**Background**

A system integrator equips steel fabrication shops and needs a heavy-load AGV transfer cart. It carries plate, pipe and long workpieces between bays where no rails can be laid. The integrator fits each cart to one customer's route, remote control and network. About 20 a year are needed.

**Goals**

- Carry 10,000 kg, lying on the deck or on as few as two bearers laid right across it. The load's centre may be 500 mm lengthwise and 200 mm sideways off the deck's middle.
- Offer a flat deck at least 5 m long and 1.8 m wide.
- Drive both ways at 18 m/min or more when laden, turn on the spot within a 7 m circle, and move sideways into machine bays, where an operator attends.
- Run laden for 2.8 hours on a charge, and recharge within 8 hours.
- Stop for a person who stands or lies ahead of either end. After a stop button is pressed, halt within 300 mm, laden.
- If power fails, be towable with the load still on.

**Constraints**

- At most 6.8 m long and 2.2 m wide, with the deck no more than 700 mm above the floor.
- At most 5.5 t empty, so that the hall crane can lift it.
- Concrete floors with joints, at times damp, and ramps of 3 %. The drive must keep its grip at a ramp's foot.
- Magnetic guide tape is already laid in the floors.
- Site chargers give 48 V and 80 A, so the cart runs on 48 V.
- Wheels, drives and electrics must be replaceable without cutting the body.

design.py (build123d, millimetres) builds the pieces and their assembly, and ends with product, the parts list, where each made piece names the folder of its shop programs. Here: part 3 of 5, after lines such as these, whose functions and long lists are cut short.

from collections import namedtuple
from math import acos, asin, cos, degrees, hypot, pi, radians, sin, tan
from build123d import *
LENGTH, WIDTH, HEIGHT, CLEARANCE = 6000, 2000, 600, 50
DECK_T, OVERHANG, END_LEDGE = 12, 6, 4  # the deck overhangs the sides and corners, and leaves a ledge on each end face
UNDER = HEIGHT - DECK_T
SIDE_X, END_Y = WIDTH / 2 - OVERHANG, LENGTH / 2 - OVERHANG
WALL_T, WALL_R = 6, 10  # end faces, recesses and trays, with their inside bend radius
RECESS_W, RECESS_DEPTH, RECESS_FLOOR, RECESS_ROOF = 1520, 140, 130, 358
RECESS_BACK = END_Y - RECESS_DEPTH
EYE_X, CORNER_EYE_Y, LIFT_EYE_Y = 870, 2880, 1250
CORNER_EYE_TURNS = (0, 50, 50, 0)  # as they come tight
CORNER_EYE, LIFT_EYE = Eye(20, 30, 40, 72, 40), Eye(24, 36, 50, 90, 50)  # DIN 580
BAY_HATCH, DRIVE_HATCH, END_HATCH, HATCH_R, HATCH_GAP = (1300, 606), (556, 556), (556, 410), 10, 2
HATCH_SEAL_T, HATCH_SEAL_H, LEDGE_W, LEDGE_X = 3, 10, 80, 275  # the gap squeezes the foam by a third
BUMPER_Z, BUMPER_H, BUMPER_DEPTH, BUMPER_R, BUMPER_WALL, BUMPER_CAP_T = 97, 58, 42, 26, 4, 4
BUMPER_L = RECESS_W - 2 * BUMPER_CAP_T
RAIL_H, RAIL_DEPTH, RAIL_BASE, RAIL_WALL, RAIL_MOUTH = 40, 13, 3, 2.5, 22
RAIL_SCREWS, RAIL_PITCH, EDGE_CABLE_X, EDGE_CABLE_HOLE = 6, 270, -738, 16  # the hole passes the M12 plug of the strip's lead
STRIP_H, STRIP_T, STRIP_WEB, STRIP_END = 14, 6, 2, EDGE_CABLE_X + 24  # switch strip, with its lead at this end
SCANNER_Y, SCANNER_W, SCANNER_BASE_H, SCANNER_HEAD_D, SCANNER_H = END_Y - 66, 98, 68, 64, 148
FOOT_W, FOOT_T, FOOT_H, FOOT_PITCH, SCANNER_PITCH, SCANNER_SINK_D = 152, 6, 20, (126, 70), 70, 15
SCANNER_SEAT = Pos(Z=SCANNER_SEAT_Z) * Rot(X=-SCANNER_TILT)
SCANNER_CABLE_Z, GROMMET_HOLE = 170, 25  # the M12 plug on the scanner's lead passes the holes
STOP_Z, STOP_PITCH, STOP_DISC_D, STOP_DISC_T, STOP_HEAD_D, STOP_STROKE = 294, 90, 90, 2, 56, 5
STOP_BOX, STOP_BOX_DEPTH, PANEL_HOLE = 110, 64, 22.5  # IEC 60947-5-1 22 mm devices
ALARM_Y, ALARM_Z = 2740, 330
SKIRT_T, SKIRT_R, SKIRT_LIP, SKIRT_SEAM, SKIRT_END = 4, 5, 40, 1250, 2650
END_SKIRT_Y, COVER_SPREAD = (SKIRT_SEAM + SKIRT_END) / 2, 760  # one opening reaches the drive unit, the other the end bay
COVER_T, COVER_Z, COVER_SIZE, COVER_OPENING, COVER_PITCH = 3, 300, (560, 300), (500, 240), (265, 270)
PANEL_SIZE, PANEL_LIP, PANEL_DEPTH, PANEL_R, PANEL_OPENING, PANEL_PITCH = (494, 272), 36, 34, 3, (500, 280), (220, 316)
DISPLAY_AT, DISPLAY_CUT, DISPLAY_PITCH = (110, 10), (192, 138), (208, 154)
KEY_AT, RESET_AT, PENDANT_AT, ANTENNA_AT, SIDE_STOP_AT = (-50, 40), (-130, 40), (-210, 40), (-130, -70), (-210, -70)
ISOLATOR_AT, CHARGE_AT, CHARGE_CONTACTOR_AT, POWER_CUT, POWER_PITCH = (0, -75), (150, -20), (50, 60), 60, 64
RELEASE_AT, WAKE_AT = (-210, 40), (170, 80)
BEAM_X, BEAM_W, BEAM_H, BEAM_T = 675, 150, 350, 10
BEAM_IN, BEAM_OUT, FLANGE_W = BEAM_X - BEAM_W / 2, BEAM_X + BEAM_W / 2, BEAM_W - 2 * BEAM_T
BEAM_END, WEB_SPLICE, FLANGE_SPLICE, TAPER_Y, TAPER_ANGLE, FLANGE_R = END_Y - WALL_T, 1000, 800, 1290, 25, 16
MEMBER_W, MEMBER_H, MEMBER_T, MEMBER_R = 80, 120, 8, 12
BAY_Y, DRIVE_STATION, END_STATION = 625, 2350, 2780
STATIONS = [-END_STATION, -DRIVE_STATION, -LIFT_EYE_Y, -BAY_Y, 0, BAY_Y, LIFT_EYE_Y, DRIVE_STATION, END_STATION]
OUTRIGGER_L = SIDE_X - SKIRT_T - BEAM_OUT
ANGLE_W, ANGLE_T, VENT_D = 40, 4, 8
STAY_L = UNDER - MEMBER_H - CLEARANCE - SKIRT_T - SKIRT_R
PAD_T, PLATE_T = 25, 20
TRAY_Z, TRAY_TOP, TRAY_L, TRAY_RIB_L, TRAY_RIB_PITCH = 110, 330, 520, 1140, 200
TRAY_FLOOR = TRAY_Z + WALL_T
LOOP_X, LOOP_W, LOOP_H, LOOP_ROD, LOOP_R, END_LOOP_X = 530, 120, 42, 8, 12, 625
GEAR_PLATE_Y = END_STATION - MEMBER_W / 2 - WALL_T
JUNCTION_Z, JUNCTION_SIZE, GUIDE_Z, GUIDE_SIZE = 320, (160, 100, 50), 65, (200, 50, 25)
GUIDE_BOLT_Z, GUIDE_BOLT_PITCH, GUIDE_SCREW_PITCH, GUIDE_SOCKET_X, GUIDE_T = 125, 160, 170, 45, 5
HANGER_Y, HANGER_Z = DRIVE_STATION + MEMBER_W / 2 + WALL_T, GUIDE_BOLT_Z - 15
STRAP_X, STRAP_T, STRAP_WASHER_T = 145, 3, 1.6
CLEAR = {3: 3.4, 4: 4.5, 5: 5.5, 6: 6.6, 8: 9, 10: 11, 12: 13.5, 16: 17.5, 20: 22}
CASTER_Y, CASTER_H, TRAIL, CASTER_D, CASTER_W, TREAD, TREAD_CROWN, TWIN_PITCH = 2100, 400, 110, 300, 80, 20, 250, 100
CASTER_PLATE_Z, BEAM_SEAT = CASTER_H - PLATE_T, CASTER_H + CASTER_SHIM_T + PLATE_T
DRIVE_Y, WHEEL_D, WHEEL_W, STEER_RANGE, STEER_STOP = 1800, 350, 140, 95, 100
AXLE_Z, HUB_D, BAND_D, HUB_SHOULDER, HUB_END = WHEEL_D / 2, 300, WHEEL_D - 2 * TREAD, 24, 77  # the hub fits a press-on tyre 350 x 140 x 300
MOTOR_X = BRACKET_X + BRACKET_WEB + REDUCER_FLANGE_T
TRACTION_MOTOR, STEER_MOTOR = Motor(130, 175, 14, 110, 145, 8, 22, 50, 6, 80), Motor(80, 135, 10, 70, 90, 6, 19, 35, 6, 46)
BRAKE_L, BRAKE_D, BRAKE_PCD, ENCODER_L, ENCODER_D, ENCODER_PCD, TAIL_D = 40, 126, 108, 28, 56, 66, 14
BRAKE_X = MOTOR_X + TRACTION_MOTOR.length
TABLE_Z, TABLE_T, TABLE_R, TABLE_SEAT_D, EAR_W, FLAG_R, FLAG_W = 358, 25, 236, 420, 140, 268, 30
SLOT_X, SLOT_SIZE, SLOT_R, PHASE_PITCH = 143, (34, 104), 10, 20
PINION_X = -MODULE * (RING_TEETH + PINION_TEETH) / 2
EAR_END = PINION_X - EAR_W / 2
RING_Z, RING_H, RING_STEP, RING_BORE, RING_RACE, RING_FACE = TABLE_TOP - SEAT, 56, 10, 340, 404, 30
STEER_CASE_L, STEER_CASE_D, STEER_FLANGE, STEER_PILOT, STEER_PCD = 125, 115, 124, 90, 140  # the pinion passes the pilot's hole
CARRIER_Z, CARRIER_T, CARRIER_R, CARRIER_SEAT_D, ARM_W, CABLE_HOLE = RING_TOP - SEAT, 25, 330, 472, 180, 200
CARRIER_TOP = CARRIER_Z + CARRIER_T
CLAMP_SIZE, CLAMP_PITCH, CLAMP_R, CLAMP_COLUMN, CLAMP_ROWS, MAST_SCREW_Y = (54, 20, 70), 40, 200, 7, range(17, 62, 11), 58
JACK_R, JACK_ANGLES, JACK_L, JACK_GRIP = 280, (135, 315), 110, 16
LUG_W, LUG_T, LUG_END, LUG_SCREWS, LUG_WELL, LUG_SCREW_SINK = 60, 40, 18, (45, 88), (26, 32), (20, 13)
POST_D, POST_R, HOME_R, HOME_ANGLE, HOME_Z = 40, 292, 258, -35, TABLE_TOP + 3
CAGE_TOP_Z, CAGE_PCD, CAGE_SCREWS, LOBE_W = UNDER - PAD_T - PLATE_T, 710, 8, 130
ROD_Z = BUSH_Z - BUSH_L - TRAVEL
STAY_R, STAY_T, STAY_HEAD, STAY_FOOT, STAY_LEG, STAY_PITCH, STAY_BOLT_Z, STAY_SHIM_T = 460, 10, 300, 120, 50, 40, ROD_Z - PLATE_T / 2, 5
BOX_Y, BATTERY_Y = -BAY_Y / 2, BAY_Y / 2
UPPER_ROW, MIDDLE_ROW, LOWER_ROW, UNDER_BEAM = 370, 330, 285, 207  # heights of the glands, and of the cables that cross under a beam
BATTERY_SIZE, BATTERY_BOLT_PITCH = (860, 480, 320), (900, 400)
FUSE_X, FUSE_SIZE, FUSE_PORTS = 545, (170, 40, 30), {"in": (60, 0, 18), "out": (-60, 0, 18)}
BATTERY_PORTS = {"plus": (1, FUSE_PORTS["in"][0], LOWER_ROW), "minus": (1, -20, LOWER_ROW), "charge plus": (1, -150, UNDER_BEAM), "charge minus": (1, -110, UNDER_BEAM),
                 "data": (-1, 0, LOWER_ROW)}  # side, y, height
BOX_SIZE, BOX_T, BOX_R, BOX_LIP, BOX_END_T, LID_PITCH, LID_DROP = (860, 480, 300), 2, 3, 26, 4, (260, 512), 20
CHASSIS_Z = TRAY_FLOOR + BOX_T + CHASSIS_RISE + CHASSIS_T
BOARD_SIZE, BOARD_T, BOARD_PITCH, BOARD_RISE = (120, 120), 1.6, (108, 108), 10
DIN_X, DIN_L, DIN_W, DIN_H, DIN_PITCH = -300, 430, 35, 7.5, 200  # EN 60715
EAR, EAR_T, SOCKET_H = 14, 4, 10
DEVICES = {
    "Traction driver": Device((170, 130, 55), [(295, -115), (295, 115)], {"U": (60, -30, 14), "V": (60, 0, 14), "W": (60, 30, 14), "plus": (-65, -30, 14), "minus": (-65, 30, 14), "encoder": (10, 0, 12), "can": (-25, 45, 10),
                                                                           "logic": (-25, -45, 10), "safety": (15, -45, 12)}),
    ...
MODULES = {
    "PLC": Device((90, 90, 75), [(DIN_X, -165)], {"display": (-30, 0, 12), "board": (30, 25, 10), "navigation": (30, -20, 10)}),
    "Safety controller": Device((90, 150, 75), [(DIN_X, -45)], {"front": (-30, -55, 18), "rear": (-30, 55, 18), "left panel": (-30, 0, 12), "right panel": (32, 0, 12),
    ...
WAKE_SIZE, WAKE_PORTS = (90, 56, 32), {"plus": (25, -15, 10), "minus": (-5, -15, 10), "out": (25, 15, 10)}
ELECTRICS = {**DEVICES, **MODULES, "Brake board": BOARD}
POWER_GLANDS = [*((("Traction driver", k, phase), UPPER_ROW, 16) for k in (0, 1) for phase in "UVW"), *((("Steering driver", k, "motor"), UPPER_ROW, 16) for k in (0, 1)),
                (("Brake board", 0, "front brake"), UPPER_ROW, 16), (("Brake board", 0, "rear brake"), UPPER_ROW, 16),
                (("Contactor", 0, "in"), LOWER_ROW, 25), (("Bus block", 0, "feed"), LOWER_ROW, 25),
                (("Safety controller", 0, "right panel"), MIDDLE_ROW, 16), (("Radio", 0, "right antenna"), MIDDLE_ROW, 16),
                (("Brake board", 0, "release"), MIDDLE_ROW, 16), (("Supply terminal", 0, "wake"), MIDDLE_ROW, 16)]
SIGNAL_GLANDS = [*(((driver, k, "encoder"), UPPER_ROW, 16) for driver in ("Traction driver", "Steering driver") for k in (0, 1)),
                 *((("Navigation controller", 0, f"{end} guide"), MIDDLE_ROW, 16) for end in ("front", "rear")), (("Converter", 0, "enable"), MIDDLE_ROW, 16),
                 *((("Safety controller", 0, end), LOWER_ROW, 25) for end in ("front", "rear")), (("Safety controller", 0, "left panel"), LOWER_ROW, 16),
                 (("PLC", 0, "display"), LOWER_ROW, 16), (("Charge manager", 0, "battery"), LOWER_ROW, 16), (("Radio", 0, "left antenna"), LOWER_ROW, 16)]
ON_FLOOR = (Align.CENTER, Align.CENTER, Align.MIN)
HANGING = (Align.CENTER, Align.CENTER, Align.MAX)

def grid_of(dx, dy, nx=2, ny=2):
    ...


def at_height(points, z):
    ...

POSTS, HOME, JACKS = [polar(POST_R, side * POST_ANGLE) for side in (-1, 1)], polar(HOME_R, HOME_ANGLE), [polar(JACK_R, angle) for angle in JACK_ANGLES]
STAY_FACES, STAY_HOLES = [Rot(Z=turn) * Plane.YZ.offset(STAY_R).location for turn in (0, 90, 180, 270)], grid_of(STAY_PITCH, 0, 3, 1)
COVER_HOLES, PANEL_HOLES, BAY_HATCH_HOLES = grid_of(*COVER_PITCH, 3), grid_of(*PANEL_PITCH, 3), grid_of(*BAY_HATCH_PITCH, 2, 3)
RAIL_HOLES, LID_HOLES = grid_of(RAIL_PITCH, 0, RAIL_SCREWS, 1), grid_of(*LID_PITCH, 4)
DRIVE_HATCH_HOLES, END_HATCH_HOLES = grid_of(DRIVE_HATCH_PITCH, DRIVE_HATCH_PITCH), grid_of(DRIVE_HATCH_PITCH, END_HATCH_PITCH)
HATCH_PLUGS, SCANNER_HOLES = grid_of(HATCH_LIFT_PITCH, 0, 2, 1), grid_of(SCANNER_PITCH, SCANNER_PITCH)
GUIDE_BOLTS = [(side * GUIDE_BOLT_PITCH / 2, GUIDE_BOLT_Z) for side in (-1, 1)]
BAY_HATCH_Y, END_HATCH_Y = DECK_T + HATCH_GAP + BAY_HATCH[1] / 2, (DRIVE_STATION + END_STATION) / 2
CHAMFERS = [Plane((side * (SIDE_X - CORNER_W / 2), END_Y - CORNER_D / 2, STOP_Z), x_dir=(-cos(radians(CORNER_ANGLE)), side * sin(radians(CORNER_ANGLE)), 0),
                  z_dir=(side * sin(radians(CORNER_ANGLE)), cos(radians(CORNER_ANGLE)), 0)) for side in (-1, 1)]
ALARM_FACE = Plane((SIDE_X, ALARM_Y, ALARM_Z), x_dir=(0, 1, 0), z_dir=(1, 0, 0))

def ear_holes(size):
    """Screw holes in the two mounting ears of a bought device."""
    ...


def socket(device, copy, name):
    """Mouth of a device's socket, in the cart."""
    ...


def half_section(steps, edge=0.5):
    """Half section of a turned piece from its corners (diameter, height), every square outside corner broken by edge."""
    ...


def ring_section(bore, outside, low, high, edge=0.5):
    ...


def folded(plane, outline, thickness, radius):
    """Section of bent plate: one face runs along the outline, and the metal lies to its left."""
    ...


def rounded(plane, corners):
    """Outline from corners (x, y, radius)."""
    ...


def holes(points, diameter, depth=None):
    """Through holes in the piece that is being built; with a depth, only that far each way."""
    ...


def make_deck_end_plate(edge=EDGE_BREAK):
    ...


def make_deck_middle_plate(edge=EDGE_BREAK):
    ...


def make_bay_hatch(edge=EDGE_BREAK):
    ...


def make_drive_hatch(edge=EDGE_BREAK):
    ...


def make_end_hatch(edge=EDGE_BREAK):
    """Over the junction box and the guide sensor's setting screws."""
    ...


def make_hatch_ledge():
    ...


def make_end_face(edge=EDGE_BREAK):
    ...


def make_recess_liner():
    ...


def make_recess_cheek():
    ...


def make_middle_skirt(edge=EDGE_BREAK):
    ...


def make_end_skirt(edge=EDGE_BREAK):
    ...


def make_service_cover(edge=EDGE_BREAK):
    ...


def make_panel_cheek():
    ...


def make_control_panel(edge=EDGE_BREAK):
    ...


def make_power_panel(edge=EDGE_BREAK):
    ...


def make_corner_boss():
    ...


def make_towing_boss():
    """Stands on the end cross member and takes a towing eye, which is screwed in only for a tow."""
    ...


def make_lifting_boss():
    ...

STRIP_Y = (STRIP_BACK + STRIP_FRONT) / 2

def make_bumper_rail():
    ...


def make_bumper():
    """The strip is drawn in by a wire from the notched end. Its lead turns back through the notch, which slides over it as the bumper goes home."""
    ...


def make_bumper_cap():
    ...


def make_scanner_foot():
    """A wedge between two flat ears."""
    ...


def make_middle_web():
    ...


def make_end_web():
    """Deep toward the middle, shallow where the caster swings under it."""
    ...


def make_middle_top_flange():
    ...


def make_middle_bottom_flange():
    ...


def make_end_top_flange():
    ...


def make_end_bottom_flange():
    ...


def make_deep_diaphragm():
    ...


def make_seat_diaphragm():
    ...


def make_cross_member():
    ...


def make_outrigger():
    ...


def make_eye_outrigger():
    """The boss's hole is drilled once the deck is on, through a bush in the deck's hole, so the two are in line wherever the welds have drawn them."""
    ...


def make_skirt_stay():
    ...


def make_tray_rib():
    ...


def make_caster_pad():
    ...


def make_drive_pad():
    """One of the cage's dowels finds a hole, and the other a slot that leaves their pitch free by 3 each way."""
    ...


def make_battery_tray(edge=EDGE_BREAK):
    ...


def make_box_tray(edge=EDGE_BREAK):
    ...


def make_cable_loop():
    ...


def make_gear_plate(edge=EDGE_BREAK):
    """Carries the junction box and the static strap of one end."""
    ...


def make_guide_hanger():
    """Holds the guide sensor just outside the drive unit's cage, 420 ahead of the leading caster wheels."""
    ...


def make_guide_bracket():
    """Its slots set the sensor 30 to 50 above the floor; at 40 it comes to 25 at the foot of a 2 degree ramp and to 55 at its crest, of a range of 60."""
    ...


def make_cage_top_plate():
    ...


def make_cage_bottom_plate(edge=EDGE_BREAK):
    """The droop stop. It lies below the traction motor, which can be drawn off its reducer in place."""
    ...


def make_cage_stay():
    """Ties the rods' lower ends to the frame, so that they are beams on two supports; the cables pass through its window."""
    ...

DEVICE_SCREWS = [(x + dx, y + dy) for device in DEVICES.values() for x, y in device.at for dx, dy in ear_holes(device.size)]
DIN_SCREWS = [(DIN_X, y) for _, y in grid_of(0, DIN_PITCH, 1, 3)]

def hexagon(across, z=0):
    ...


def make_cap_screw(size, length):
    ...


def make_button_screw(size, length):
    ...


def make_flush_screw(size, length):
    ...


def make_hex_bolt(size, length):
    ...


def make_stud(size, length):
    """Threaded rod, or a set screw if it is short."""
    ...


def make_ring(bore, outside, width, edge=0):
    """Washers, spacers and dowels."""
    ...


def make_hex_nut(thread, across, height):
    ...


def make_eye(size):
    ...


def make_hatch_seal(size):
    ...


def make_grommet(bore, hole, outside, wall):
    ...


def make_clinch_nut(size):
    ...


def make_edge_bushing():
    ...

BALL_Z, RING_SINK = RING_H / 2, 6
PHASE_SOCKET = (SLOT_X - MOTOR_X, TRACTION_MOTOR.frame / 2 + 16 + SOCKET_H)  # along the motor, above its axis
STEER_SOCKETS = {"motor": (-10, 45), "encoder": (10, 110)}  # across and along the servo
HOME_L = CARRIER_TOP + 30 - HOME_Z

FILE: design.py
def make_home_sensor():
    with BuildPart() as sensor:
        revolve(half_section([(0, 0), (12, 0), (12, HOME_L - 10), (10, HOME_L - 10), (10, HOME_L), (0, HOME_L)], 0), Axis.Z)
    return sensor.part


# ---------------------------------------------------------------- bought: electrics
SCANNER_SOCKET_Z = 18


def make_scanner_base():
    with BuildPart() as base:
        with BuildSketch():
            RectangleRounded(SCANNER_W, SCANNER_W, 16)
        extrude(amount=SCANNER_BASE_H)
        fillet(base.edges().group_by(Axis.Z)[-1], 3)
        holes(SCANNER_HOLES, 5, 12)
        with BuildSketch(Plane.XY.offset(SCANNER_BASE_H - 14)):
            RectangleRounded(SCANNER_W, SCANNER_W, 16)
            RectangleRounded(SCANNER_W - 2, SCANNER_W - 2, 15, mode=Mode.SUBTRACT)
        extrude(amount=1, mode=Mode.SUBTRACT)  # the lid's seam
        with Locations(Pos(0, SCANNER_W / 2, 0.4 * SCANNER_BASE_H) * Rot(X=90)):
            Box(60, 42, 2, mode=Mode.SUBTRACT)  # sunk front panel
            Cylinder(6, 2)  # status lamp
        with Locations(Pos(0, -SCANNER_W / 2, SCANNER_SOCKET_Z) * Rot(X=90)):
            Cylinder(6, SOCKET_H, align=ON_FLOOR)  # strain relief of its fixed lead
    return base.part


def make_scanner_head():
    height = SCANNER_H - SCANNER_BASE_H
    with BuildPart() as head:
        revolve(rounded(Plane.XZ, [(0, 0, 0), (SCANNER_W / 2 - 3, 0, 0), (SCANNER_W / 2 - 3, 12, 5), (SCANNER_HEAD_D / 2 + 2, 14, 2), (SCANNER_HEAD_D / 2 - 1, height, 6), (0, height, 0)]), Axis.Z)
    return head.part


STEM_L, COLLAR_H = 44, 30


def make_stop_collar():
    with BuildPart() as collar:
        revolve(half_section([(0, -STEM_L), (20, -STEM_L), (20, -24), (22, -24), (22, 0), (STOP_HEAD_D + 4, 0), (STOP_HEAD_D + 4, 10), (STOP_HEAD_D - 8, COLLAR_H - 4), (STOP_HEAD_D - 14, COLLAR_H),
                              (14.1, COLLAR_H), (14.1, 16), (19.1, 16), (19.1, 12 - STOP_STROKE - 1), (0, 12 - STOP_STROKE - 1)], 0), Axis.Z)
    return collar.part


def make_stop_head():
    low = COLLAR_H + STOP_STROKE
    with BuildPart() as head:
        revolve(rounded(Plane.XZ, [(0, 12, 0), (9.5, 12, 0), (9.5, 16, 0), (7, 16, 0), (7, low, 0), (STOP_HEAD_D / 2, low, 2), (STOP_HEAD_D / 2, low + 19, 6), (0, low + 22, 0)]), Axis.Z)
    return head.part


def make_stop_box():
    with BuildPart() as box:
        with BuildSketch():
            RectangleRounded(STOP_BOX, STOP_BOX, 10)
        extrude(amount=-STOP_BOX_DEPTH)
        with BuildSketch():
            RectangleRounded(STOP_PITCH - 14, STOP_BOX - 8, 6)
            RectangleRounded(STOP_BOX - 8, STOP_PITCH - 14, 6)
        extrude(amount=4 - STOP_BOX_DEPTH, mode=Mode.SUBTRACT)
        with Locations((0, 0, -STOP_BOX_DEPTH)):
            Cylinder(9, 14, align=HANGING)  # its gland
        holes([(0, 0)], 7)
        holes(grid_of(STOP_PITCH, STOP_PITCH), 6, 18)
    return box.part


def make_panel_device(diameter, height, grip=0):
    """A 22 mm lamp, button, key switch, socket or aerial; grip is the width of a key or knob."""
    with BuildPart() as device:
        revolve(rounded(Plane.XZ, [(0, -STEM_L, 0), (10, -STEM_L, 0), (10, -24, 0), (11, -24, 0), (11, 0, 0), (diameter / 2, 0, 0), (diameter / 2, height, height / 3), (0, height, 0)]), Axis.Z)
        if grip:
            with Locations((0, 0, height)):
                Box(3, grip, grip, align=ON_FLOOR)
    return device.part


def make_side_stop():
    with BuildPart() as button:
        add(make_panel_device(36, 10))
        revolve(rounded(Plane.XZ, [(0, 10, 0), (9, 10, 0), (9, 16, 0), (20, 16, 1), (20, 26, 5), (0, 28, 0)]), Axis.Z)
    return button.part


DISPLAY_DEPTH = 36


def make_display():
    with BuildPart() as display:
        with BuildSketch():
            RectangleRounded(DISPLAY_PITCH[0] + 14, DISPLAY_PITCH[1] + 14, 6)
        extrude(amount=5)
        with BuildSketch():
            RectangleRounded(DISPLAY_CUT[0] - 1, DISPLAY_CUT[1] - 1, 3)
        extrude(amount=-DISPLAY_DEPTH)
        with Locations((0, 0, 5)):
            Box(156, 92, 2, mode=Mode.SUBTRACT)  # the screen
        with Locations((0, 0, -DISPLAY_DEPTH)):
            Cylinder(7, SOCKET_H, align=HANGING)
        holes(grid_of(*DISPLAY_PITCH), CLEAR[4])
    return display.part


POWER_DEPTH, STUD_PITCH, PILOT_AT = 50, 32, (0, 20)


def flanged_device():
    with BuildPart() as device:
        with BuildSketch():
            RectangleRounded(POWER_PITCH + 14, POWER_PITCH + 14, 6)
        extrude(amount=5)
        revolve(half_section([(0, -POWER_DEPTH), (POWER_CUT - 1, -POWER_DEPTH), (POWER_CUT - 1, 14), (0, 14)], 2), Axis.Z)
        with Locations(*at_height(grid_of(STUD_PITCH, 0, 2, 1), -POWER_DEPTH)):
            Cylinder(9, SOCKET_H, align=HANGING)
        holes(grid_of(POWER_PITCH, POWER_PITCH), CLEAR[4])
    return device.part


def make_isolator():
    with BuildPart() as isolator:
        add(flanged_device())
        with BuildSketch(Plane.XY.offset(14)):
            SlotOverall(52, 12, rotation=90)
        extrude(amount=14)
    return isolator.part


def make_charge_socket():
    with BuildPart() as inlet:
        add(flanged_device())
        with Locations((*PILOT_AT, -POWER_DEPTH)):
            Cylinder(4, SOCKET_H, align=HANGING)
        revolve(ring_section(0, POWER_CUT + 4, 14, 21, 2), Axis.Z)  # the spring lid, and its hinge
        with Locations((0, POWER_CUT / 2 + 2, 5)):
            Box(24, 12, 16, align=ON_FLOOR)
    return inlet.part


def make_device(size, ports, on_rail=False):
    """A housing with its sockets on top, and screw ears or a rail clip under it."""
    length, width, height = size
    with BuildPart() as device:
        Box(length, width, height, align=ON_FLOOR)
        chamfer(device.edges().group_by(Axis.Z)[-1], 2)
        if on_rail:
            with BuildSketch(Plane.XZ):
                Rectangle(DIN_W + 10, 3, align=(Align.CENTER, Align.MAX))
                Rectangle(DIN_W, 1, align=(Align.CENTER, Align.MAX), mode=Mode.SUBTRACT)
                Rectangle(DIN_W - 1.2, 3, align=(Align.CENTER, Align.MAX), mode=Mode.SUBTRACT)
            extrude(amount=width / 2, both=True)
        else:
            Box(length + 2 * EAR, width, EAR_T, align=ON_FLOOR)
            holes(ear_holes(size), CLEAR[5])
        for x, y, diameter in ports.values():
            with Locations((x, y, height)):
                Cylinder(diameter / 2, SOCKET_H, align=ON_FLOOR)
    return device.part


def make_din_rail():
    half = [(13.5, 0), (13.5, DIN_H - 1), (DIN_W / 2, DIN_H - 1), (DIN_W / 2, DIN_H), (12.5, DIN_H), (12.5, 1)]
    with BuildPart() as rail:
        with BuildSketch(Plane.XZ):
            Polygon(*half, *[(-x, z) for x, z in half[::-1]], align=None)
        extrude(amount=DIN_L / 2, both=True)
        holes([(0, y) for _, y in DIN_SCREWS], CLEAR[5])
    return rail.part


def make_board_post():
    with BuildPart() as post:
        extrude(hexagon(5.5), BOARD_RISE)
        Cylinder(3 / 2, 6, align=HANGING)
        holes([(0, 0, BOARD_RISE)], 3, 7)
    return post.part


def make_gland(thread):
    with BuildPart() as gland:
        revolve(half_section([(0, -8), (thread, -8), (thread, 7), (thread + 3, 7), (thread + 3, 17), (thread - 2, 22), (0, 22)], 0), Axis.Z)
        extrude(hexagon(thread + 4), 4)
        Hole(0.32 * thread)
    return gland.part


def make_breather():
    with BuildPart() as plug:
        revolve(half_section([(0, -8), (12, -8), (12, 4), (16, 4), (16, 8), (0, 8)], 0), Axis.Z)
        extrude(hexagon(17), 4)
    return plug.part


JUNCTION_PORTS = {"trunk": (0, 1), "scanner": (0, -1), "home": (-45, -1), "left stop": (-32, 1), "right stop": (32, 1), "alarm": (64, 1), "edge": (-64, 1)}  # along the box; top or bottom
JUNCTION_OUT = 34

def make_junction_box():
    with BuildPart() as box:
        add(make_device(JUNCTION_SIZE, {}))
        for port, (x, side) in JUNCTION_PORTS.items():
            with Locations(Pos(x, side * JUNCTION_SIZE[1] / 2, JUNCTION_OUT) * Rot(X=-90 * side)):
                Cylinder(23 / 2 if port == "trunk" else 7, SOCKET_H, align=ON_FLOOR)
    return box.part


def make_guide_sensor():
    with BuildPart() as sensor:
        Box(*GUIDE_SIZE, align=ON_FLOOR)
        chamfer(sensor.edges().filter_by(Axis.X), 2)
        holes(grid_of(GUIDE_SCREW_PITCH, 0, 2, 1), CLEAR[4])
        with Locations(Pos(GUIDE_SOCKET_X, GUIDE_SIZE[1] / 2, GUIDE_SIZE[2] / 2) * Rot(X=-90)):
            Cylinder(6, SOCKET_H, align=ON_FLOOR)
    return sensor.part


def make_static_strap():
    with BuildPart() as strap:
        extrude(folded(Plane.YZ, [(0, 70), (0, 0), (GUIDE_BOLT_Z + 15, 0)], STRAP_T, 30), 12, both=True)
        holes([(0, GUIDE_BOLT_Z)], CLEAR[6], 4)
    return strap.part


def make_switch_strip():
    with BuildPart() as strip:
        with BuildSketch(Plane.YZ.offset(STRIP_END)):
            with Locations((STRIP_Y, 0)):
                RectangleRounded(STRIP_T, STRIP_H, 1.5)
        extrude(amount=BUMPER_L / 2 - STRIP_END)
    return strip.part


def make_battery():
    length, width, height = BATTERY_SIZE
    with BuildPart() as battery:
        with BuildSketch():
            RectangleRounded(length, width, 10)
        extrude(amount=height)
        with BuildSketch(Plane.XY.offset(height - 20)):
            RectangleRounded(length + 6, width + 6, 13)  # lid
        extrude(amount=22)
        Box(BATTERY_BOLT_PITCH[0] + 40, width - 20, 8, align=ON_FLOOR)
        holes(grid_of(*BATTERY_BOLT_PITCH), CLEAR[10])
        with Locations(*[Pos(side * length / 2, y, z - TRAY_FLOOR) * Rot(Y=90 * side) for side, y, z in BATTERY_PORTS.values()]):
            Cylinder(14, 2 * SOCKET_H, align=ON_FLOOR)
        with Locations(*at_height(grid_of(length - 160, 0, 2, 1), height + 8)):
            Torus(28, 7, rotation=(0, 90, 0))  # lifting loops
    return battery.part


# ---------------------------------------------------------------- places
HERE, FLIP, ACROSS, FACING = Location(), Rot(X=180), Plane.YZ.location, Plane.XZ.location
ENDS = SIDES = [Rot(Z=180), HERE]  # front, then rear; left, then right
BEAMS = [side * Pos(X=BEAM_X) for side in SIDES]
WEBS = [Pos(X=side * (BEAM_W - BEAM_T) / 2) for side in (-1, 1)]
UNITS = [Pos(Y=end * DRIVE_Y) for end in (-1, 1)]
CAGE_STAYS = [unit * Pos(Z=STAY_BOLT_Z) * face for unit in UNITS for face in STAY_FACES]
CASTER_SPOTS = [(side * BEAM_X, end * CASTER_Y) for side in (-1, 1) for end in (-1, 1)]
CASTERS = [Pos(spot) for spot in CASTER_SPOTS]
AXLE = Pos(Z=AXLE_Z) * ACROSS
MOTOR, BRAKE, ENCODER = AXLE * Pos(Z=MOTOR_X), AXLE * Pos(Z=BRAKE_X), AXLE * Pos(Z=BRAKE_X + BRAKE_L)
STEER = Pos(PINION_X, 0, TABLE_Z)
SERVO = STEER * Plane((0, 0, -STEER_CASE_L), x_dir=(0, 1, 0), z_dir=(0, 0, -1)).location
CASTER_AXLE = Pos(0, TRAIL, CASTER_D / 2) * ACROSS
TWINS = [CASTER_AXLE * Pos(Z=side * TWIN_PITCH / 2) for side in (-1, 1)]
STOPS = [end * face.location for end in ENDS for face in CHAMFERS]
GEAR_PLATES = [end * Pos(Y=GEAR_PLATE_Y) * FACING for end in ENDS]
HANGERS = [end * Pos(Y=HANGER_Y) * Rot(Z=180) * FACING for end in ENDS]
SCANNERS = [end * Pos(0, SCANNER_Y, RECESS_FLOOR) for end in ENDS]
BUMPERS = [end * Pos(0, END_Y, BUMPER_Z) for end in ENDS]
COVER = Pos(SIDE_X, 0, COVER_Z) * ACROSS
COVER_STATIONS = [end * END_SKIRT_Y + y for end in (-1, 1) for y in (-COVER_SPREAD / 2, COVER_SPREAD / 2)]
SERVICE_COVERS = [side * Pos(Y=y) * COVER for side in SIDES for y in COVER_STATIONS]
PANS = [side * COVER * Pos(Z=-PANEL_DEPTH) for side in SIDES]
CONTROL_PANEL, POWER_PANEL = [pan * Pos(Z=COVER_T) for pan in PANS]
COVER_SCREWS = [side * Pos(Y=y) * COVER * Pos(hole) for side in SIDES for y in (*COVER_STATIONS, 0) for hole in (COVER_HOLES if y else PANEL_HOLES)]
CHARGE_CONTACTOR, WAKE_CONVERTER = [POWER_PANEL * Pos(*at, -COVER_T) * Rot(Y=180) for at in (CHARGE_CONTACTOR_AT, WAKE_AT)]
BAY_HATCHES, DRIVE_HATCHES, END_HATCHES = [[end * Pos(0, y, UNDER) for end in ENDS] for y in (BAY_HATCH_Y, DRIVE_Y, END_HATCH_Y)]
LUGS = [unit * Rot(Z=angle) * Pos(JACK_R, 0, CAGE_TOP_Z - LUG_T) for unit in UNITS for angle in JACK_ANGLES]
GUARD = Pos(EAR_END, 0, TABLE_Z)
DISPLAY_SCREWS = [CONTROL_PANEL * Pos(DISPLAY_AT) * Pos(hole) for hole in grid_of(*DISPLAY_PITCH)]
POWER_SCREWS = [POWER_PANEL * Pos(at) * Pos(hole) for at in (ISOLATOR_AT, CHARGE_AT) for hole in grid_of(POWER_PITCH, POWER_PITCH)]
BOX, BATTERY, CHASSIS = Pos(0, BOX_Y, TRAY_FLOOR), Pos(0, BATTERY_Y, TRAY_FLOOR), Pos(0, BOX_Y, CHASSIS_Z)
FUSE = BATTERY * Pos(X=FUSE_X) * Rot(Z=90)
MEMBER_Z = UNDER - MEMBER_H / 2
OUTRIGGER = Pos(BEAM_OUT + OUTRIGGER_L / 2, 0, MEMBER_Z)
OUTRIGGER_STATIONS = [-DRIVE_STATION, -END_SKIRT_Y, -BAY_Y, 0, BAY_Y, END_SKIRT_Y, DRIVE_STATION]
STAY_STATIONS = [-END_SKIRT_Y, -LIFT_EYE_Y, -BAY_Y, BAY_Y, LIFT_EYE_Y, END_SKIRT_Y]
BEAM_LOOPS = [Pos(x, y, z) for spots, z in ((grid_of(2 * BEAM_X, 0, 2, 1), UNDER - BEAM_H), (grid_of(2 * END_LOOP_X, 2 * (GEAR_PLATE_Y - JUNCTION_OUT)), BEAM_SEAT)) for x, y in spots]
CORNER_EYES, LIFT_EYES = grid_of(2 * EYE_X, 2 * CORNER_EYE_Y), grid_of(2 * EYE_X, 2 * LIFT_EYE_Y)
COPIES = {}


def on(frames, *places):
    """Each of the places on each of the frames."""
    return [frame * place for frame in frames for place in places]


def down(points, z, frame=HERE):
    return [frame * Pos(x, y, z) for x, y in points]


def up(points, z, frame=HERE):
    return [frame * Pos(x, y, z) * FLIP for x, y in points]


def both_ways(z, frame):
    return [frame * FLIP * Pos(Z=z), frame * Pos(Z=z)]


def glands(thread):
    return [Pos(side * BOX_SIZE[0] / 2, socket(*port).Y, z) * Rot(Y=90 * side) for side, row in ((1, POWER_GLANDS), (-1, SIGNAL_GLANDS)) for port, z, size in row if size == thread]


def put(name, piece, places):
    COPIES[name] = [place * piece for place in places]
    return COPIES[name]


def device(name):
    size, at, ports = ELECTRICS[name]
    return put(name, make_device(size, ports, name in MODULES), down(at, DIN_H * (name in MODULES), CHASSIS))


# ---------------------------------------------------------------- harness
LANE_X, LANE_PITCH, LANE_Z = 495, 11, UNDER - MEMBER_H - LOOP_H + 10
CHAMBER_Z, RISE_FROM, RISE_TO = BALL_Z + RING_Z, 450, 340
RISER_Y, RISER_PITCH, SPIRAL_R, WINDOW_Y, HOME_LANE_Y = 43, 11, 105, 20, -60
RED, BLACK, ORANGE, GREEN, GREY, YELLOW, VIOLET = "#b3201a plastic", "black rubber", "#e8701a plastic", "#2f8f46 plastic", "grey plastic", "#e3c018 plastic", "#6a3d9a plastic"


def runs_through(diameter, corners, bodies=()):
    """Points along straight runs, bent to four diameters at each corner. bodies names the holders of the last corners; the frame holds the rest."""
    points = [Vector(corner) for corner in corners]
    holders = ["frame"] * (len(points) - len(bodies)) + list(bodies)
    runs = [b - a for a, b in zip(points, points[1:])]
    room = [run.length / (1 if k in (0, len(runs) - 1) else 2) - 0.5 for k, run in enumerate(runs)]
    through = [(holders[0], points[0], runs[0])]
    for k in range(1, len(runs)):
        before, after = runs[k - 1].normalized(), runs[k].normalized()
        reach = min(max(4 * diameter * tan(radians(before.get_angle(after)) / 2), 2 * diameter), room[k - 1], room[k])
        through += [(holders[k], points[k] - before * reach, before), (holders[k], points[k] + after * reach, after)]
    through.append((holders[-1], points[-1], runs[-1]))
    return [[holder, list(point), list(way.normalized())] for holder, point, way in through]


def cable(diameter, finish, *corners):
    return {"d": diameter, "finish": finish, "through": runs_through(diameter, corners)}


def spot(frame, x=0, y=0, z=0):
    return (frame * Pos(x, y, z)).position


def out_of_box(port, lane):
    """From a socket up to its gland's height, and out through the gland to a lane."""
    start = socket(*port)
    z = next(z for entry, z, _ in POWER_GLANDS + SIGNAL_GLANDS if entry == port)
    return [start, (start.X, start.Y, z), (lane, start.Y, z)]


def along_beam(port, side, lane):
    """Out of the box and up into the loops: power on the right, signals on the left."""
    x = side * (LANE_X + lane * LANE_PITCH)
    return x, [*out_of_box(port, x), (x, socket(*port).Y, LANE_Z)]


def unit_cables(k, name):
    """Between a clamp on the carrier and one on the fork each lead lies in a flat spiral of three quarters of a turn, 660 long, like a clock spring.
    Steering bends it, to R60 at the tightest, and doesn't twist it. Power leaves the fork's clamp one way and signals the other.
    The leads reach the carrier side by side and low, so that they clear the cage's top plate at full bump, and stack up only inside its bore."""
    end, unit = 2 * k - 1, UNITS[k]
    carrier, fork = f"{name} carrier", f"{name} fork"

    def to_fork(side, row, diameter, finish, port, slot, *tail):
        x, start = along_beam(port, side, row)
        z, grip, riser = CARRIER_TOP + CLAMP_ROWS[row], CLAMP_SIZE[1] / 2, RISER_Y + row * RISER_PITCH

        def at(x, y, height=z):
            return spot(unit, side * x, side * y, height)

        outer, low, y = CLAMP_COLUMN - CLAMP_R, CARRIER_TOP + CLAMP_ROWS[0], side * end * (row - 2) * (LANE_PITCH + 1) - WINDOW_Y
        to_carrier = [*start, spot(unit, x, -end * RISE_FROM, LANE_Z), spot(unit, x, -end * RISE_TO, low), at(abs(x), y, low), at(CARRIER_R + 10, y, low), at(285, y - 40, low), at(215, 0.6 * y - 105),
                      at(50, outer), at(-grip, outer)]
        spiral = [[fork, list(at(-CLAMP_COLUMN - SPIRAL_R, grip + SPIRAL_R)), [side, 0, 0]]]
        on_fork = [at(-CLAMP_COLUMN, grip), at(-CLAMP_COLUMN, -riser), at(-CLAMP_COLUMN, -riser, CHAMBER_Z), *[spot(unit, *corner) for corner in ((*slot, CHAMBER_Z), *tail)]]
        return {"d": diameter, "finish": finish, "through": runs_through(diameter, to_carrier, [carrier] * 6) + spiral + runs_through(diameter, on_fork, [fork] * len(on_fork))}

    def to_tail(y, z, mouth):
        return (SLOT_X, y), (SLOT_X, y, z), (mouth.X, 0, z), mouth

    def to_servo(plug):
        mouth = spot(SERVO, STEER_SOCKETS[plug][0], STEER_MOTOR.frame / 2 + SOCKET_H, STEER_SOCKETS[plug][1])
        return (-SLOT_X, mouth.Y), (-SLOT_X, mouth.Y, mouth.Z), mouth

    power = [(8, ORANGE, ("Steering driver", k, "motor"), *to_servo("motor")),
             *[(9, ORANGE, ("Traction driver", k, phase), (SLOT_X, y), (SLOT_X, y, AXLE_Z + PHASE_SOCKET[1])) for phase, y in zip("WVU", (PHASE_PITCH, 0, -PHASE_PITCH))],
             (6, BLACK, ("Brake board", 0, f"{name} brake"), *to_tail(-40, 315, spot(BRAKE, 0, BRAKE_D / 2 + SOCKET_H, BRAKE_L / 2)))]
    signals = [(7, GREEN, ("Traction driver", k, "encoder"), *to_tail(40, 328, spot(ENCODER, 0, ENCODER_D / 2 + SOCKET_H, ENCODER_L / 2))),
               (7, GREEN, ("Steering driver", k, "encoder"), *to_servo("encoder"))]

    home, home_x, home_y, low, top = junction(k, "home"), LANE_X + len(power) * LANE_PITCH, HOME_LANE_Y, CARRIER_TOP + 6, HOME_Z + HOME_L
    front_of_box, below = end * (GEAR_PLATE_Y - JUNCTION_OUT - 42), JUNCTION_Z - 100
    to_home = [home, (home.X, home.Y, below), (home.X, front_of_box, below), (home.X, front_of_box, LANE_Z), (home_x, front_of_box, LANE_Z),
               *[spot(unit, *corner) for corner in ((home_x, end * RISE_FROM, LANE_Z), (home_x, end * RISE_TO, low), (home_x, home_y, low), (CARRIER_R + 30, home_y, low), (HOME[0] + 40, HOME[1] + 25, top + 22),
                                                    (*HOME, top + 22), (*HOME, top))]]
    trunk, (trunk_x, trunk_start) = junction(k, "trunk"), along_beam(("Safety controller", 0, name), -1, 6)
    guide, (guide_x, guide_start) = spot(HANGERS[k], GUIDE_SOCKET_X, GUIDE_Z + GUIDE_SIZE[1] / 2 + SOCKET_H, GUIDE_T + GUIDE_SIZE[2] / 2), along_beam(("Navigation controller", 0, f"{name} guide"), -1, 3)
    outboard = guide.Y + end * 40
    return [
        *[to_fork(side, row, *lead) for side, leads in ((1, power), (-1, signals)) for row, lead in enumerate(leads)],
        {"d": 5, "finish": GREY, "through": runs_through(5, to_home, [carrier] * 4)},
        cable(12, YELLOW, *trunk_start, (trunk_x, trunk.Y, LANE_Z), (0, trunk.Y, LANE_Z), trunk),
        cable(6, VIOLET, *guide_start, (guide_x, outboard, LANE_Z), (guide.X, outboard, LANE_Z), (guide.X, outboard, guide.Z + 120), (guide.X, guide.Y, guide.Z + 50), guide),
    ]


def junction(k, port):
    x, side = JUNCTION_PORTS[port]
    return spot(GEAR_PLATES[k], x, JUNCTION_Z + side * (JUNCTION_SIZE[1] / 2 + SOCKET_H), JUNCTION_OUT)


def end_cables(k):
    y, upper, lower, turn = GEAR_PLATE_Y - JUNCTION_OUT, BEAM_SEAT - 9, BEAM_SEAT - 21, END_LOOP_X + 30

    def lead(diameter, finish, port, z, *corners):
        start = junction(k, port)
        return cable(diameter, finish, start, (start.X, start.Y, z), *[spot(ENDS[k], *corner) for corner in corners])

    return [
        *[lead(6, YELLOW, port, upper, (side * (turn + 20), y, upper), face.from_local_coords((0, 0, (y - face.origin.Y) / face.z_dir.Y)), face.from_local_coords((0, 0, STOP_DISC_T - STEM_L)))
          for port, side, face in zip(("left stop", "right stop"), (-1, 1), CHAMFERS)],
        lead(7, BLACK, "scanner", SCANNER_CABLE_Z, spot(SCANNERS[1] * SCANNER_SEAT, 0, -SCANNER_W / 2 - SOCKET_H, SCANNER_SOCKET_Z)),
        lead(5, YELLOW, "edge", lower, (-turn, y, lower), (EDGE_CABLE_X, END_STATION, BUMPER_Z), (EDGE_CABLE_X, END_Y + STRIP_Y, BUMPER_Z), (STRIP_END, END_Y + STRIP_Y, BUMPER_Z)),
        lead(6, GREY, "alarm", lower, (turn, y, lower), (720, ALARM_Y + 25, ALARM_Z + 30), (850, ALARM_Y, ALARM_Z), (SIDE_X - STEM_L, ALARM_Y, ALARM_Z)),
    ]


def charge_contactor(port):
    size, _, ports = DEVICES["Contactor"]
    return spot(CHARGE_CONTACTOR, *ports[port][:2], size[2] + SOCKET_H)


def wake_converter(port):
    return spot(WAKE_CONVERTER, *WAKE_PORTS[port][:2], WAKE_SIZE[2] + SOCKET_H)


def behind_panel(diameter, finish, a, b, x):
    """A link between two terminals on the back of a side panel."""
    return cable(diameter, finish, a, (x, a.Y, a.Z), (x, b.Y, b.Z), b)


def supply_cables():
    def battery(port):
        side, y, z = BATTERY_PORTS[port]
        return Vector(side * (BATTERY_SIZE[0] / 2 + 2 * SOCKET_H), BATTERY_Y + y, z)

    def studs(at):
        return [spot(POWER_PANEL * Pos(at), side * STUD_PITCH / 2, 0, -POWER_DEPTH - SOCKET_H) for side in (1, -1)]

    def charge_core(finish, port, lane, gap, mouth):
        return cable(11, finish, port, (lane, port.Y, port.Z), (lane, gap, port.Z), (pocket, gap, port.Z), (pocket, mouth.Y, mouth.Z), mouth)

    plus, minus, charge_plus, charge_minus, data = map(battery, BATTERY_PORTS)
    fuse_in, fuse_out = [spot(FUSE, x, y, FUSE_SIZE[2] + SOCKET_H) for x, y, _ in FUSE_PORTS.values()]
    (live, switched), (inlet_minus, inlet_plus) = studs(ISOLATOR_AT), studs(CHARGE_AT)
    inner, outer, pocket = LANE_X + 15, LANE_X + 65, BEAM_OUT + 50
    return [
        cable(13, RED, plus, (FUSE_X, plus.Y, plus.Z), fuse_in),
        cable(13, RED, fuse_out, (FUSE_X, fuse_out.Y, live.Z), (FUSE_X, live.Y, live.Z), live),
        cable(13, RED, *out_of_box(("Contactor", 0, "in"), outer), (outer, BOX_Y + 110, LOWER_ROW), (outer, switched.Y - 110, switched.Z), (outer, switched.Y, switched.Z), switched),
        cable(13, BLACK, *out_of_box(("Bus block", 0, "feed"), inner), (inner, minus.Y, minus.Z), minus),
        behind_panel(11, RED, inlet_plus, charge_contactor("out"), pocket + 30),
        behind_panel(4, RED, inlet_plus + Vector(0, 0, 7), wake_converter("plus"), pocket + 65),
        behind_panel(4, BLACK, inlet_minus + Vector(0, 0, 7), wake_converter("minus"), pocket + 65),
        charge_core(RED, charge_plus, LANE_X + 5, 31, charge_contactor("in")),
        charge_core(BLACK, charge_minus, LANE_X + 20, 44, inlet_minus),
        cable(6, VIOLET, *out_of_box(("Charge manager", 0, "battery"), -inner), (-inner, data.Y, data.Z), data),
    ]


def panel_cables():
    def to_panel(diameter, finish, port, lane, gap, mouth):
        side = 1 if lane > 0 else -1
        return cable(diameter, finish, *out_of_box(port, lane), (lane, socket(*port).Y, UNDER_BEAM), (lane, gap, UNDER_BEAM), (side * (BEAM_OUT + 20), gap, UNDER_BEAM),
                     (mouth.X - side * 70, mouth.Y, mouth.Z), mouth)

    def stem(panel, at, x=0, y=0):
        return spot(panel, at[0] + x, at[1] + y, -STEM_L)

    def link(a, b, depth=30):
        return behind_panel(5, GREY, a, b, a.X - depth * (1 if a.X > 0 else -1))

    inlet, wake, lane, below = ("Supply terminal", 0, "wake"), wake_converter("out"), LANE_X - 15, UNDER_BEAM - 14
    return [
        to_panel(7, VIOLET, ("PLC", 0, "display"), -LANE_X - 85, -30, spot(CONTROL_PANEL, *DISPLAY_AT, -DISPLAY_DEPTH - SOCKET_H)),
        to_panel(8, GREY, ("Safety controller", 0, "left panel"), -LANE_X - 45, 0, stem(CONTROL_PANEL, KEY_AT, y=-4)),
        to_panel(5, BLACK, ("Radio", 0, "left antenna"), -LANE_X + 10, 30, stem(CONTROL_PANEL, ANTENNA_AT)),
        to_panel(5, RED, ("Converter", 0, "enable"), -LANE_X - 65, -15, stem(CONTROL_PANEL, KEY_AT, x=7)),
        *[link(stem(CONTROL_PANEL, a, y=5), stem(CONTROL_PANEL, b, y=-5)) for a, b in ((KEY_AT, RESET_AT), (RESET_AT, PENDANT_AT))],
        link(stem(CONTROL_PANEL, PENDANT_AT, x=-5), stem(CONTROL_PANEL, SIDE_STOP_AT)),
        to_panel(8, GREY, ("Safety controller", 0, "right panel"), LANE_X + 40, -44, stem(POWER_PANEL, SIDE_STOP_AT, y=-5)),
        to_panel(5, BLACK, ("Radio", 0, "right antenna"), LANE_X - 15, -31, stem(POWER_PANEL, ANTENNA_AT)),
        link(stem(POWER_PANEL, SIDE_STOP_AT, 4, 4), spot(POWER_PANEL * Pos(CHARGE_AT), *PILOT_AT, -POWER_DEPTH - SOCKET_H), 45),
        link(stem(POWER_PANEL, SIDE_STOP_AT, -4, 4), charge_contactor("coil"), 55),
        to_panel(6, BLACK, ("Brake board", 0, "release"), LANE_X - 27, -18, stem(POWER_PANEL, RELEASE_AT, y=4)),
        link(stem(POWER_PANEL, SIDE_STOP_AT, y=8), stem(POWER_PANEL, RELEASE_AT, y=-5), 25),
        cable(6, GREY, *out_of_box(inlet, lane), (lane, socket(*inlet).Y, below), (lane, 0, below), (lane + 60, 0, UNDER_BEAM), (BEAM_OUT + 20, 0, UNDER_BEAM), (BEAM_OUT + 20, 0, wake.Z), (wake.X - 70, wake.Y, wake.Z), wake),
    ]


# Wires inside the box: diameter, colour, the two sockets, and the height at which the wire crosses
WIRES = [
    (13, RED, ("Contactor", 0, "out"), ("Contactor", 1, "in"), 255),
    (13, RED, ("Contactor", 1, "out"), ("Fuse block", 0, "feed"), 285),
    (9, RED, ("Fuse block", 0, "a"), ("Traction driver", 0, "plus"), 235),
    (9, RED, ("Fuse block", 0, "b"), ("Traction driver", 1, "plus"), 250),
    (9, BLACK, ("Bus block", 0, "a"), ("Traction driver", 1, "minus"), 240),
    (9, BLACK, ("Bus block", 0, "b"), ("Traction driver", 0, "minus"), 235),
    (5, RED, ("Fuse block", 0, "c"), ("Steering driver", 0, "plus"), 210),
    (5, RED, ("Fuse block", 0, "d"), ("Steering driver", 1, "plus"), 215),
    (5, BLACK, ("Bus block", 0, "c"), ("Steering driver", 1, "minus"), 205),
    (5, BLACK, ("Bus block", 0, "d"), ("Steering driver", 0, "minus"), 235),
    (4, RED, ("Contactor", 1, "tap"), ("Precharge resistor", 0, "a"), 225),
    (4, RED, ("Contactor", 1, "return"), ("Precharge resistor", 0, "b"), 225),
    (5, RED, ("Contactor", 0, "tap"), ("Control fuse", 0, "in"), 250),
    (5, RED, ("Control fuse", 0, "out"), ("Converter", 0, "plus"), 225),
    (5, BLACK, ("Bus block", 0, "e"), ("Converter", 0, "minus"), 210),
    (7, GREY, ("Converter", 0, "out"), ("Supply terminal", 0, "in"), 270),
    (5, GREY, ("Supply terminal", 0, "navigation"), ("Navigation controller", 0, "power"), 230),
    (5, VIOLET, ("Navigation controller", 0, "plc"), ("PLC", 0, "navigation"), 280),
    (5, VIOLET, ("Navigation controller", 0, "front"), ("Steering driver", 0, "can"), 240),
    (5, VIOLET, ("Navigation controller", 0, "rear"), ("Steering driver", 1, "can"), 220),
    (5, VIOLET, ("Steering driver", 0, "link"), ("Traction driver", 0, "can"), 220),
    (5, VIOLET, ("Steering driver", 1, "link"), ("Traction driver", 1, "can"), 220),
    (5, YELLOW, ("Safety controller", 0, "main"), ("Contactor", 0, "coil"), 260),
    (5, YELLOW, ("Safety controller", 0, "second"), ("Contactor", 1, "coil"), 260),
    (6, YELLOW, ("Safety controller", 0, "brakes"), ("Brake board", 0, "brake supply"), 260),
    (5, GREY, ("Supply terminal", 0, "board"), ("Brake board", 0, "supply"), 230),
    (5, GREY, ("Safety controller", 0, "alarms"), ("Brake board", 0, "alarms"), 250),
    (5, GREY, ("PLC", 0, "board"), ("Brake board", 0, "orders"), 250),
    (5, VIOLET, ("Radio", 0, "network"), ("Navigation controller", 0, "radio"), 250),
    (5, GREY, ("Supply terminal", 0, "front steering"), ("Steering driver", 0, "logic"), 235),
    (5, GREY, ("Supply terminal", 0, "rear steering"), ("Steering driver", 1, "logic"), 335),
    (5, GREY, ("Supply terminal", 0, "front traction"), ("Traction driver", 0, "logic"), 270),
    (5, GREY, ("Supply terminal", 0, "rear traction"), ("Traction driver", 1, "logic"), 230),
    (7, YELLOW, ("Safety controller", 0, "front steering"), ("Steering driver", 0, "safety"), 260),
    (7, YELLOW, ("Safety controller", 0, "rear steering"), ("Steering driver", 1, "safety"), 255),
    (7, YELLOW, ("Safety controller", 0, "front traction"), ("Traction driver", 0, "safety"), 290),
    (7, YELLOW, ("Safety controller", 0, "rear traction"), ("Traction driver", 1, "safety"), 260),
]


def box_wires():
    ends = [(diameter, finish, socket(*a), socket(*b), z) for diameter, finish, a, b, z in WIRES]
    return [cable(diameter, finish, a, (a.X, a.Y, z), (b.X, b.Y, z), b) for diameter, finish, a, b, z in ends]


if __name__ == "__main__":
    assembly = Compound(children=[
        # Body
        *put("Deck end plate", make_deck_end_plate(), on(ENDS, Pos(Z=UNDER))),  # Deck end plate
        *put("Deck middle plate", make_deck_middle_plate(), on(ENDS, Pos(Z=UNDER))),  # Deck middle plate
        *put("End face", make_end_face(), ENDS),  # End face
        *put("Recess liner", make_recess_liner(), ENDS),  # Recess liner
        *put("Recess cheek", make_recess_cheek(), on(ENDS, *[Pos(x, END_Y - (RECESS_DEPTH + 3 * WALL_T) / 2, (RECESS_FLOOR + RECESS_ROOF) / 2) * ACROSS for x in (-RECESS_W / 2 - WALL_T, RECESS_W / 2)])),  # Recess cheek
        *put("Middle skirt", make_middle_skirt(), on(SIDES, Pos(X=SIDE_X))),  # Middle skirt
        *put("End skirt", make_end_skirt(), on(SIDES, Pos(SIDE_X, -END_SKIRT_Y), Pos(SIDE_X, END_SKIRT_Y))),  # End skirt
        *put("Corner boss", make_corner_boss(), down(CORNER_EYES, UNDER)),  # Corner boss
        *put("Lifting boss", make_lifting_boss(), down(LIFT_EYES, UNDER)),  # Lifting boss
        *put("Towing boss", make_towing_boss(), on(ENDS, Pos(0, END_STATION + MEMBER_W / 2, MEMBER_Z) * Rot(X=-90))),  # Towing boss
        *put("Corner eye", make_eye(CORNER_EYE), [at * Rot(Z=turn) for at, turn in zip(down(CORNER_EYES, HEIGHT), CORNER_EYE_TURNS)]),  # Corner eye
        *put("Lifting eye", make_eye(LIFT_EYE), on(down(LIFT_EYES, HEIGHT), Rot(Z=90))),  # Lifting eye
        *put("Bay hatch", make_bay_hatch(), BAY_HATCHES),  # Bay hatch
        *put("Drive hatch", make_drive_hatch(), DRIVE_HATCHES),  # Drive hatch
        *put("End hatch", make_end_hatch(), END_HATCHES),  # End hatch
        *put("Bay hatch seal", make_hatch_seal(BAY_HATCH), on(BAY_HATCHES, Pos(Z=1))),  # Bay hatch seal
        *put("Drive hatch seal", make_hatch_seal(DRIVE_HATCH), on(DRIVE_HATCHES, Pos(Z=1))),  # Drive hatch seal
        *put("End hatch seal", make_hatch_seal(END_HATCH), on(END_HATCHES, Pos(Z=1))),  # End hatch seal
        *put("Hatch plug", make_stud(12, DECK_T), on(BAY_HATCHES + DRIVE_HATCHES + END_HATCHES, *down(HATCH_PLUGS, DECK_T))),  # Hatch plug
        *put("Hatch ledge", make_hatch_ledge(), on(END_HATCHES, *on(SIDES, Pos(LEDGE_X, 0, -DECK_T)))),  # Hatch ledge
        *put("Hatch screw", make_flush_screw(10, 25), on(BAY_HATCHES, *down(BAY_HATCH_HOLES, DECK_T)) + on(DRIVE_HATCHES, *down(DRIVE_HATCH_HOLES, DECK_T)) + on(END_HATCHES, *down(END_HATCH_HOLES, DECK_T))),  # Hatch screw
        *put("Service cover", make_service_cover(), SERVICE_COVERS),  # Service cover
        *put("Control panel", make_control_panel(), PANS[:1]),  # Control panel
        *put("Power panel", make_power_panel(), PANS[1:]),  # Power panel
        *put("Panel cheek", make_panel_cheek(), on(PANS, *[Pos(X=x) * ACROSS for x in (-PANEL_SIZE[0] / 2, PANEL_SIZE[0] / 2 - COVER_T)])),  # Panel cheek
        *put("Cover screw", make_button_screw(6, 12), on(COVER_SCREWS, Pos(Z=COVER_T))),  # Cover screw
        *put("Cover nut", make_clinch_nut(6), on(COVER_SCREWS, Pos(Z=-SKIRT_T) * FLIP)),  # Cover nut
        # Frame
        *put("Middle web", make_middle_web(), on(on(BEAMS, *WEBS), Pos(-BEAM_T / 2, 0, UNDER - BEAM_H / 2) * ACROSS)),  # Middle web
        *put("End web", make_end_web(), on(on(on(BEAMS, *WEBS), *ENDS), Pos(X=-BEAM_T / 2) * ACROSS)),  # End web
        *put("Middle top flange", make_middle_top_flange(), on(BEAMS, Pos(Z=UNDER - BEAM_T))),  # Middle top flange
        *put("Middle bottom flange", make_middle_bottom_flange(), on(BEAMS, Pos(Z=UNDER - BEAM_H))),  # Middle bottom flange
        *put("End top flange", make_end_top_flange(), on(on(BEAMS, *ENDS), Pos(0, (BEAM_END + FLANGE_SPLICE) / 2, UNDER - BEAM_T))),  # End top flange
        *put("End bottom flange", make_end_bottom_flange(), on(BEAMS, *ENDS)),  # End bottom flange
        *put("Deep diaphragm", make_deep_diaphragm(), on(on(BEAMS, *ENDS), Pos(0, LIFT_EYE_Y, UNDER - BEAM_H / 2) * FACING)),  # Deep diaphragm
        *put("Seat diaphragm", make_seat_diaphragm(), on(on(BEAMS, *ENDS), *[Pos(0, CASTER_Y + (BEAM_T + side * BEAM_W) / 2, (UNDER + BEAM_SEAT) / 2) * FACING for side in (-1, 1)])),  # Seat diaphragm
        *put("Caster pad", make_caster_pad(), on(CASTERS, Pos(Z=BEAM_SEAT - PLATE_T))),  # Caster pad

        *put("Drive pad", make_drive_pad(), on(UNITS, Pos(Z=UNDER - PAD_T))),  # Drive pad
        *put("Cross member", make_cross_member(), [Pos(0, y, MEMBER_Z) for y in STATIONS]),  # Cross member
        *put("Outrigger", make_outrigger(), on(SIDES, *[Pos(Y=y) * OUTRIGGER for y in OUTRIGGER_STATIONS])),  # Outrigger
        *put("Eye outrigger", make_eye_outrigger(), on(SIDES, Pos(Y=-LIFT_EYE_Y) * OUTRIGGER, Pos(Y=LIFT_EYE_Y) * OUTRIGGER)),  # Eye outrigger
        *put("Skirt stay", make_skirt_stay(), on(SIDES, *[Pos(SIDE_X - SKIRT_T, y - ANGLE_W / 2, UNDER - MEMBER_H - STAY_L) * Rot(Z=90) for y in STAY_STATIONS])),  # Skirt stay
        *put("Box tray", make_box_tray(), [Pos(Y=BOX_Y)]),  # Box tray
        *put("Battery tray", make_battery_tray(), [Pos(Y=BATTERY_Y)]),  # Battery tray
        *put("Tray rib", make_tray_rib(), on([Pos(Y=BOX_Y), Pos(Y=BATTERY_Y)], *on(ENDS, Pos(-TRAY_RIB_L / 2, TRAY_RIB_PITCH / 2, TRAY_Z) * Rot(Y=90)))),  # Tray rib
        *put("Cable loop", make_cable_loop(), down([(x, y) for x in (LOOP_X, -LOOP_X) for y in STATIONS[1:-1]], UNDER - MEMBER_H) + on(BEAM_LOOPS, Rot(Z=90))),  # Cable loop
        *put("Gear plate", make_gear_plate(), on(GEAR_PLATES, Pos(Z=-WALL_T))),  # Gear plate
        *put("Guide hanger", make_guide_hanger(), on(HANGERS, Pos(Z=-WALL_T))),  # Guide hanger
        # Safety edges, scanners and stop buttons
        *put("Bumper rail", make_bumper_rail(), BUMPERS),  # Bumper rail
        *put("Rail screw", make_button_screw(5, 8), on(BUMPERS, *down(RAIL_HOLES, RAIL_BASE, Rot(X=-90)))),  # Rail screw
        *put("Edge bushing", make_edge_bushing(), on(BUMPERS, Pos(EDGE_CABLE_X, -WALL_T, 0) * Rot(X=-90))),  # Edge bushing
        *put("Bumper", make_bumper(), BUMPERS),  # Bumper
        *put("Switch strip", make_switch_strip(), BUMPERS),  # Switch strip
        *put("Bumper cap", make_bumper_cap(), on(BUMPERS, Pos(X=-RECESS_W / 2) * ACROSS, Pos(X=BUMPER_L / 2) * ACROSS)),  # Bumper cap
        *put("Scanner foot", make_scanner_foot(), SCANNERS),  # Scanner foot
        *put("Scanner base", make_scanner_base(), on(SCANNERS, SCANNER_SEAT)),  # Scanner base
        *put("Scanner head", make_scanner_head(), on(SCANNERS, SCANNER_SEAT * Pos(Z=SCANNER_BASE_H))),  # Scanner head
        *put("Scanner screw", make_flush_screw(5, 16), on(SCANNERS, *up(SCANNER_HOLES, -FOOT_T, SCANNER_SEAT))),  # Scanner screw
        *put("Foot bolt", make_hex_bolt(6, 12), on(SCANNERS, *down(grid_of(*FOOT_PITCH), FOOT_T))),  # Foot bolt
        *put("Grommet", make_grommet(8, GROMMET_HOLE, GROMMET_HOLE + 4, WALL_T), on(ENDS, *[Pos(0, y, SCANNER_CABLE_Z) * FACING for y in (RECESS_BACK, GEAR_PLATE_Y + WALL_T)])),  # Grommet
        *put("Stop disc", make_ring(PANEL_HOLE, STOP_DISC_D, STOP_DISC_T), STOPS),  # Stop disc
        *put("Stop collar", make_stop_collar(), on(STOPS, Pos(Z=STOP_DISC_T))),  # Stop collar
        *put("Stop head", make_stop_head(), on(STOPS, Pos(Z=STOP_DISC_T))),  # Stop head
        *put("Stop nut", make_hex_nut(22, 27, 6), on(STOPS, Pos(Z=-WALL_T) * FLIP)),  # Stop nut
        *put("Stop box", make_stop_box(), on(STOPS, Pos(Z=-WALL_T))),  # Stop box
        *put("Stop box screw", make_button_screw(6, 20), on(STOPS, *down(grid_of(STOP_PITCH, STOP_PITCH), 0))),  # Stop box screw
        *put("Alarm", make_panel_device(40, OVERHANG), on(ENDS, ALARM_FACE.location)),  # Alarm
        *put("Alarm nut", make_hex_nut(22, 27, 6), on(ENDS, ALARM_FACE.location * Pos(Z=-WALL_T) * FLIP)),  # Alarm nut
        *put("Junction box", make_junction_box(), on(GEAR_PLATES, Pos(Y=JUNCTION_Z))),  # Junction box
        *put("Junction screw", make_button_screw(5, 10), on(GEAR_PLATES, *down(ear_holes(JUNCTION_SIZE), EAR_T, Pos(Y=JUNCTION_Z)))),  # Junction screw
        *put("Guide bracket", make_guide_bracket(), HANGERS),  # Guide bracket
        *put("Guide sensor", make_guide_sensor(), on(HANGERS, Pos(0, GUIDE_Z, GUIDE_T))),  # Guide sensor
        *put("Sensor screw", make_cap_screw(4, 30), on(HANGERS, *down(grid_of(GUIDE_SCREW_PITCH, 0, 2, 1), GUIDE_T + GUIDE_SIZE[2], Pos(Y=GUIDE_Z)))),  # Sensor screw
        *put("Static strap", make_static_strap(), on(GEAR_PLATES, Pos(X=STRAP_X))),  # Static strap
        *put("Strap washer", make_ring(6.4, 12, STRAP_WASHER_T), on(GEAR_PLATES, Pos(STRAP_X, GUIDE_BOLT_Z, STRAP_T))),  # Strap washer
        *put("Bracket screw", make_button_screw(6, 12), on(HANGERS, *down(GUIDE_BOLTS, GUIDE_T))),  # Bracket screw
        *put("Strap screw", make_button_screw(6, 12), on(GEAR_PLATES, Pos(STRAP_X, GUIDE_BOLT_Z, STRAP_T + STRAP_WASHER_T))),  # Strap screw
        # Suspension
        *put("Cage top plate", make_cage_top_plate(), on(UNITS, Pos(Z=CAGE_TOP_Z))),  # Cage top plate
        *put("Cage bottom plate", make_cage_bottom_plate(), on(UNITS, Pos(Z=ROD_Z - PLATE_T))),  # Cage bottom plate
        *put("Cage stay", make_cage_stay(), CAGE_STAYS),  # Cage stay
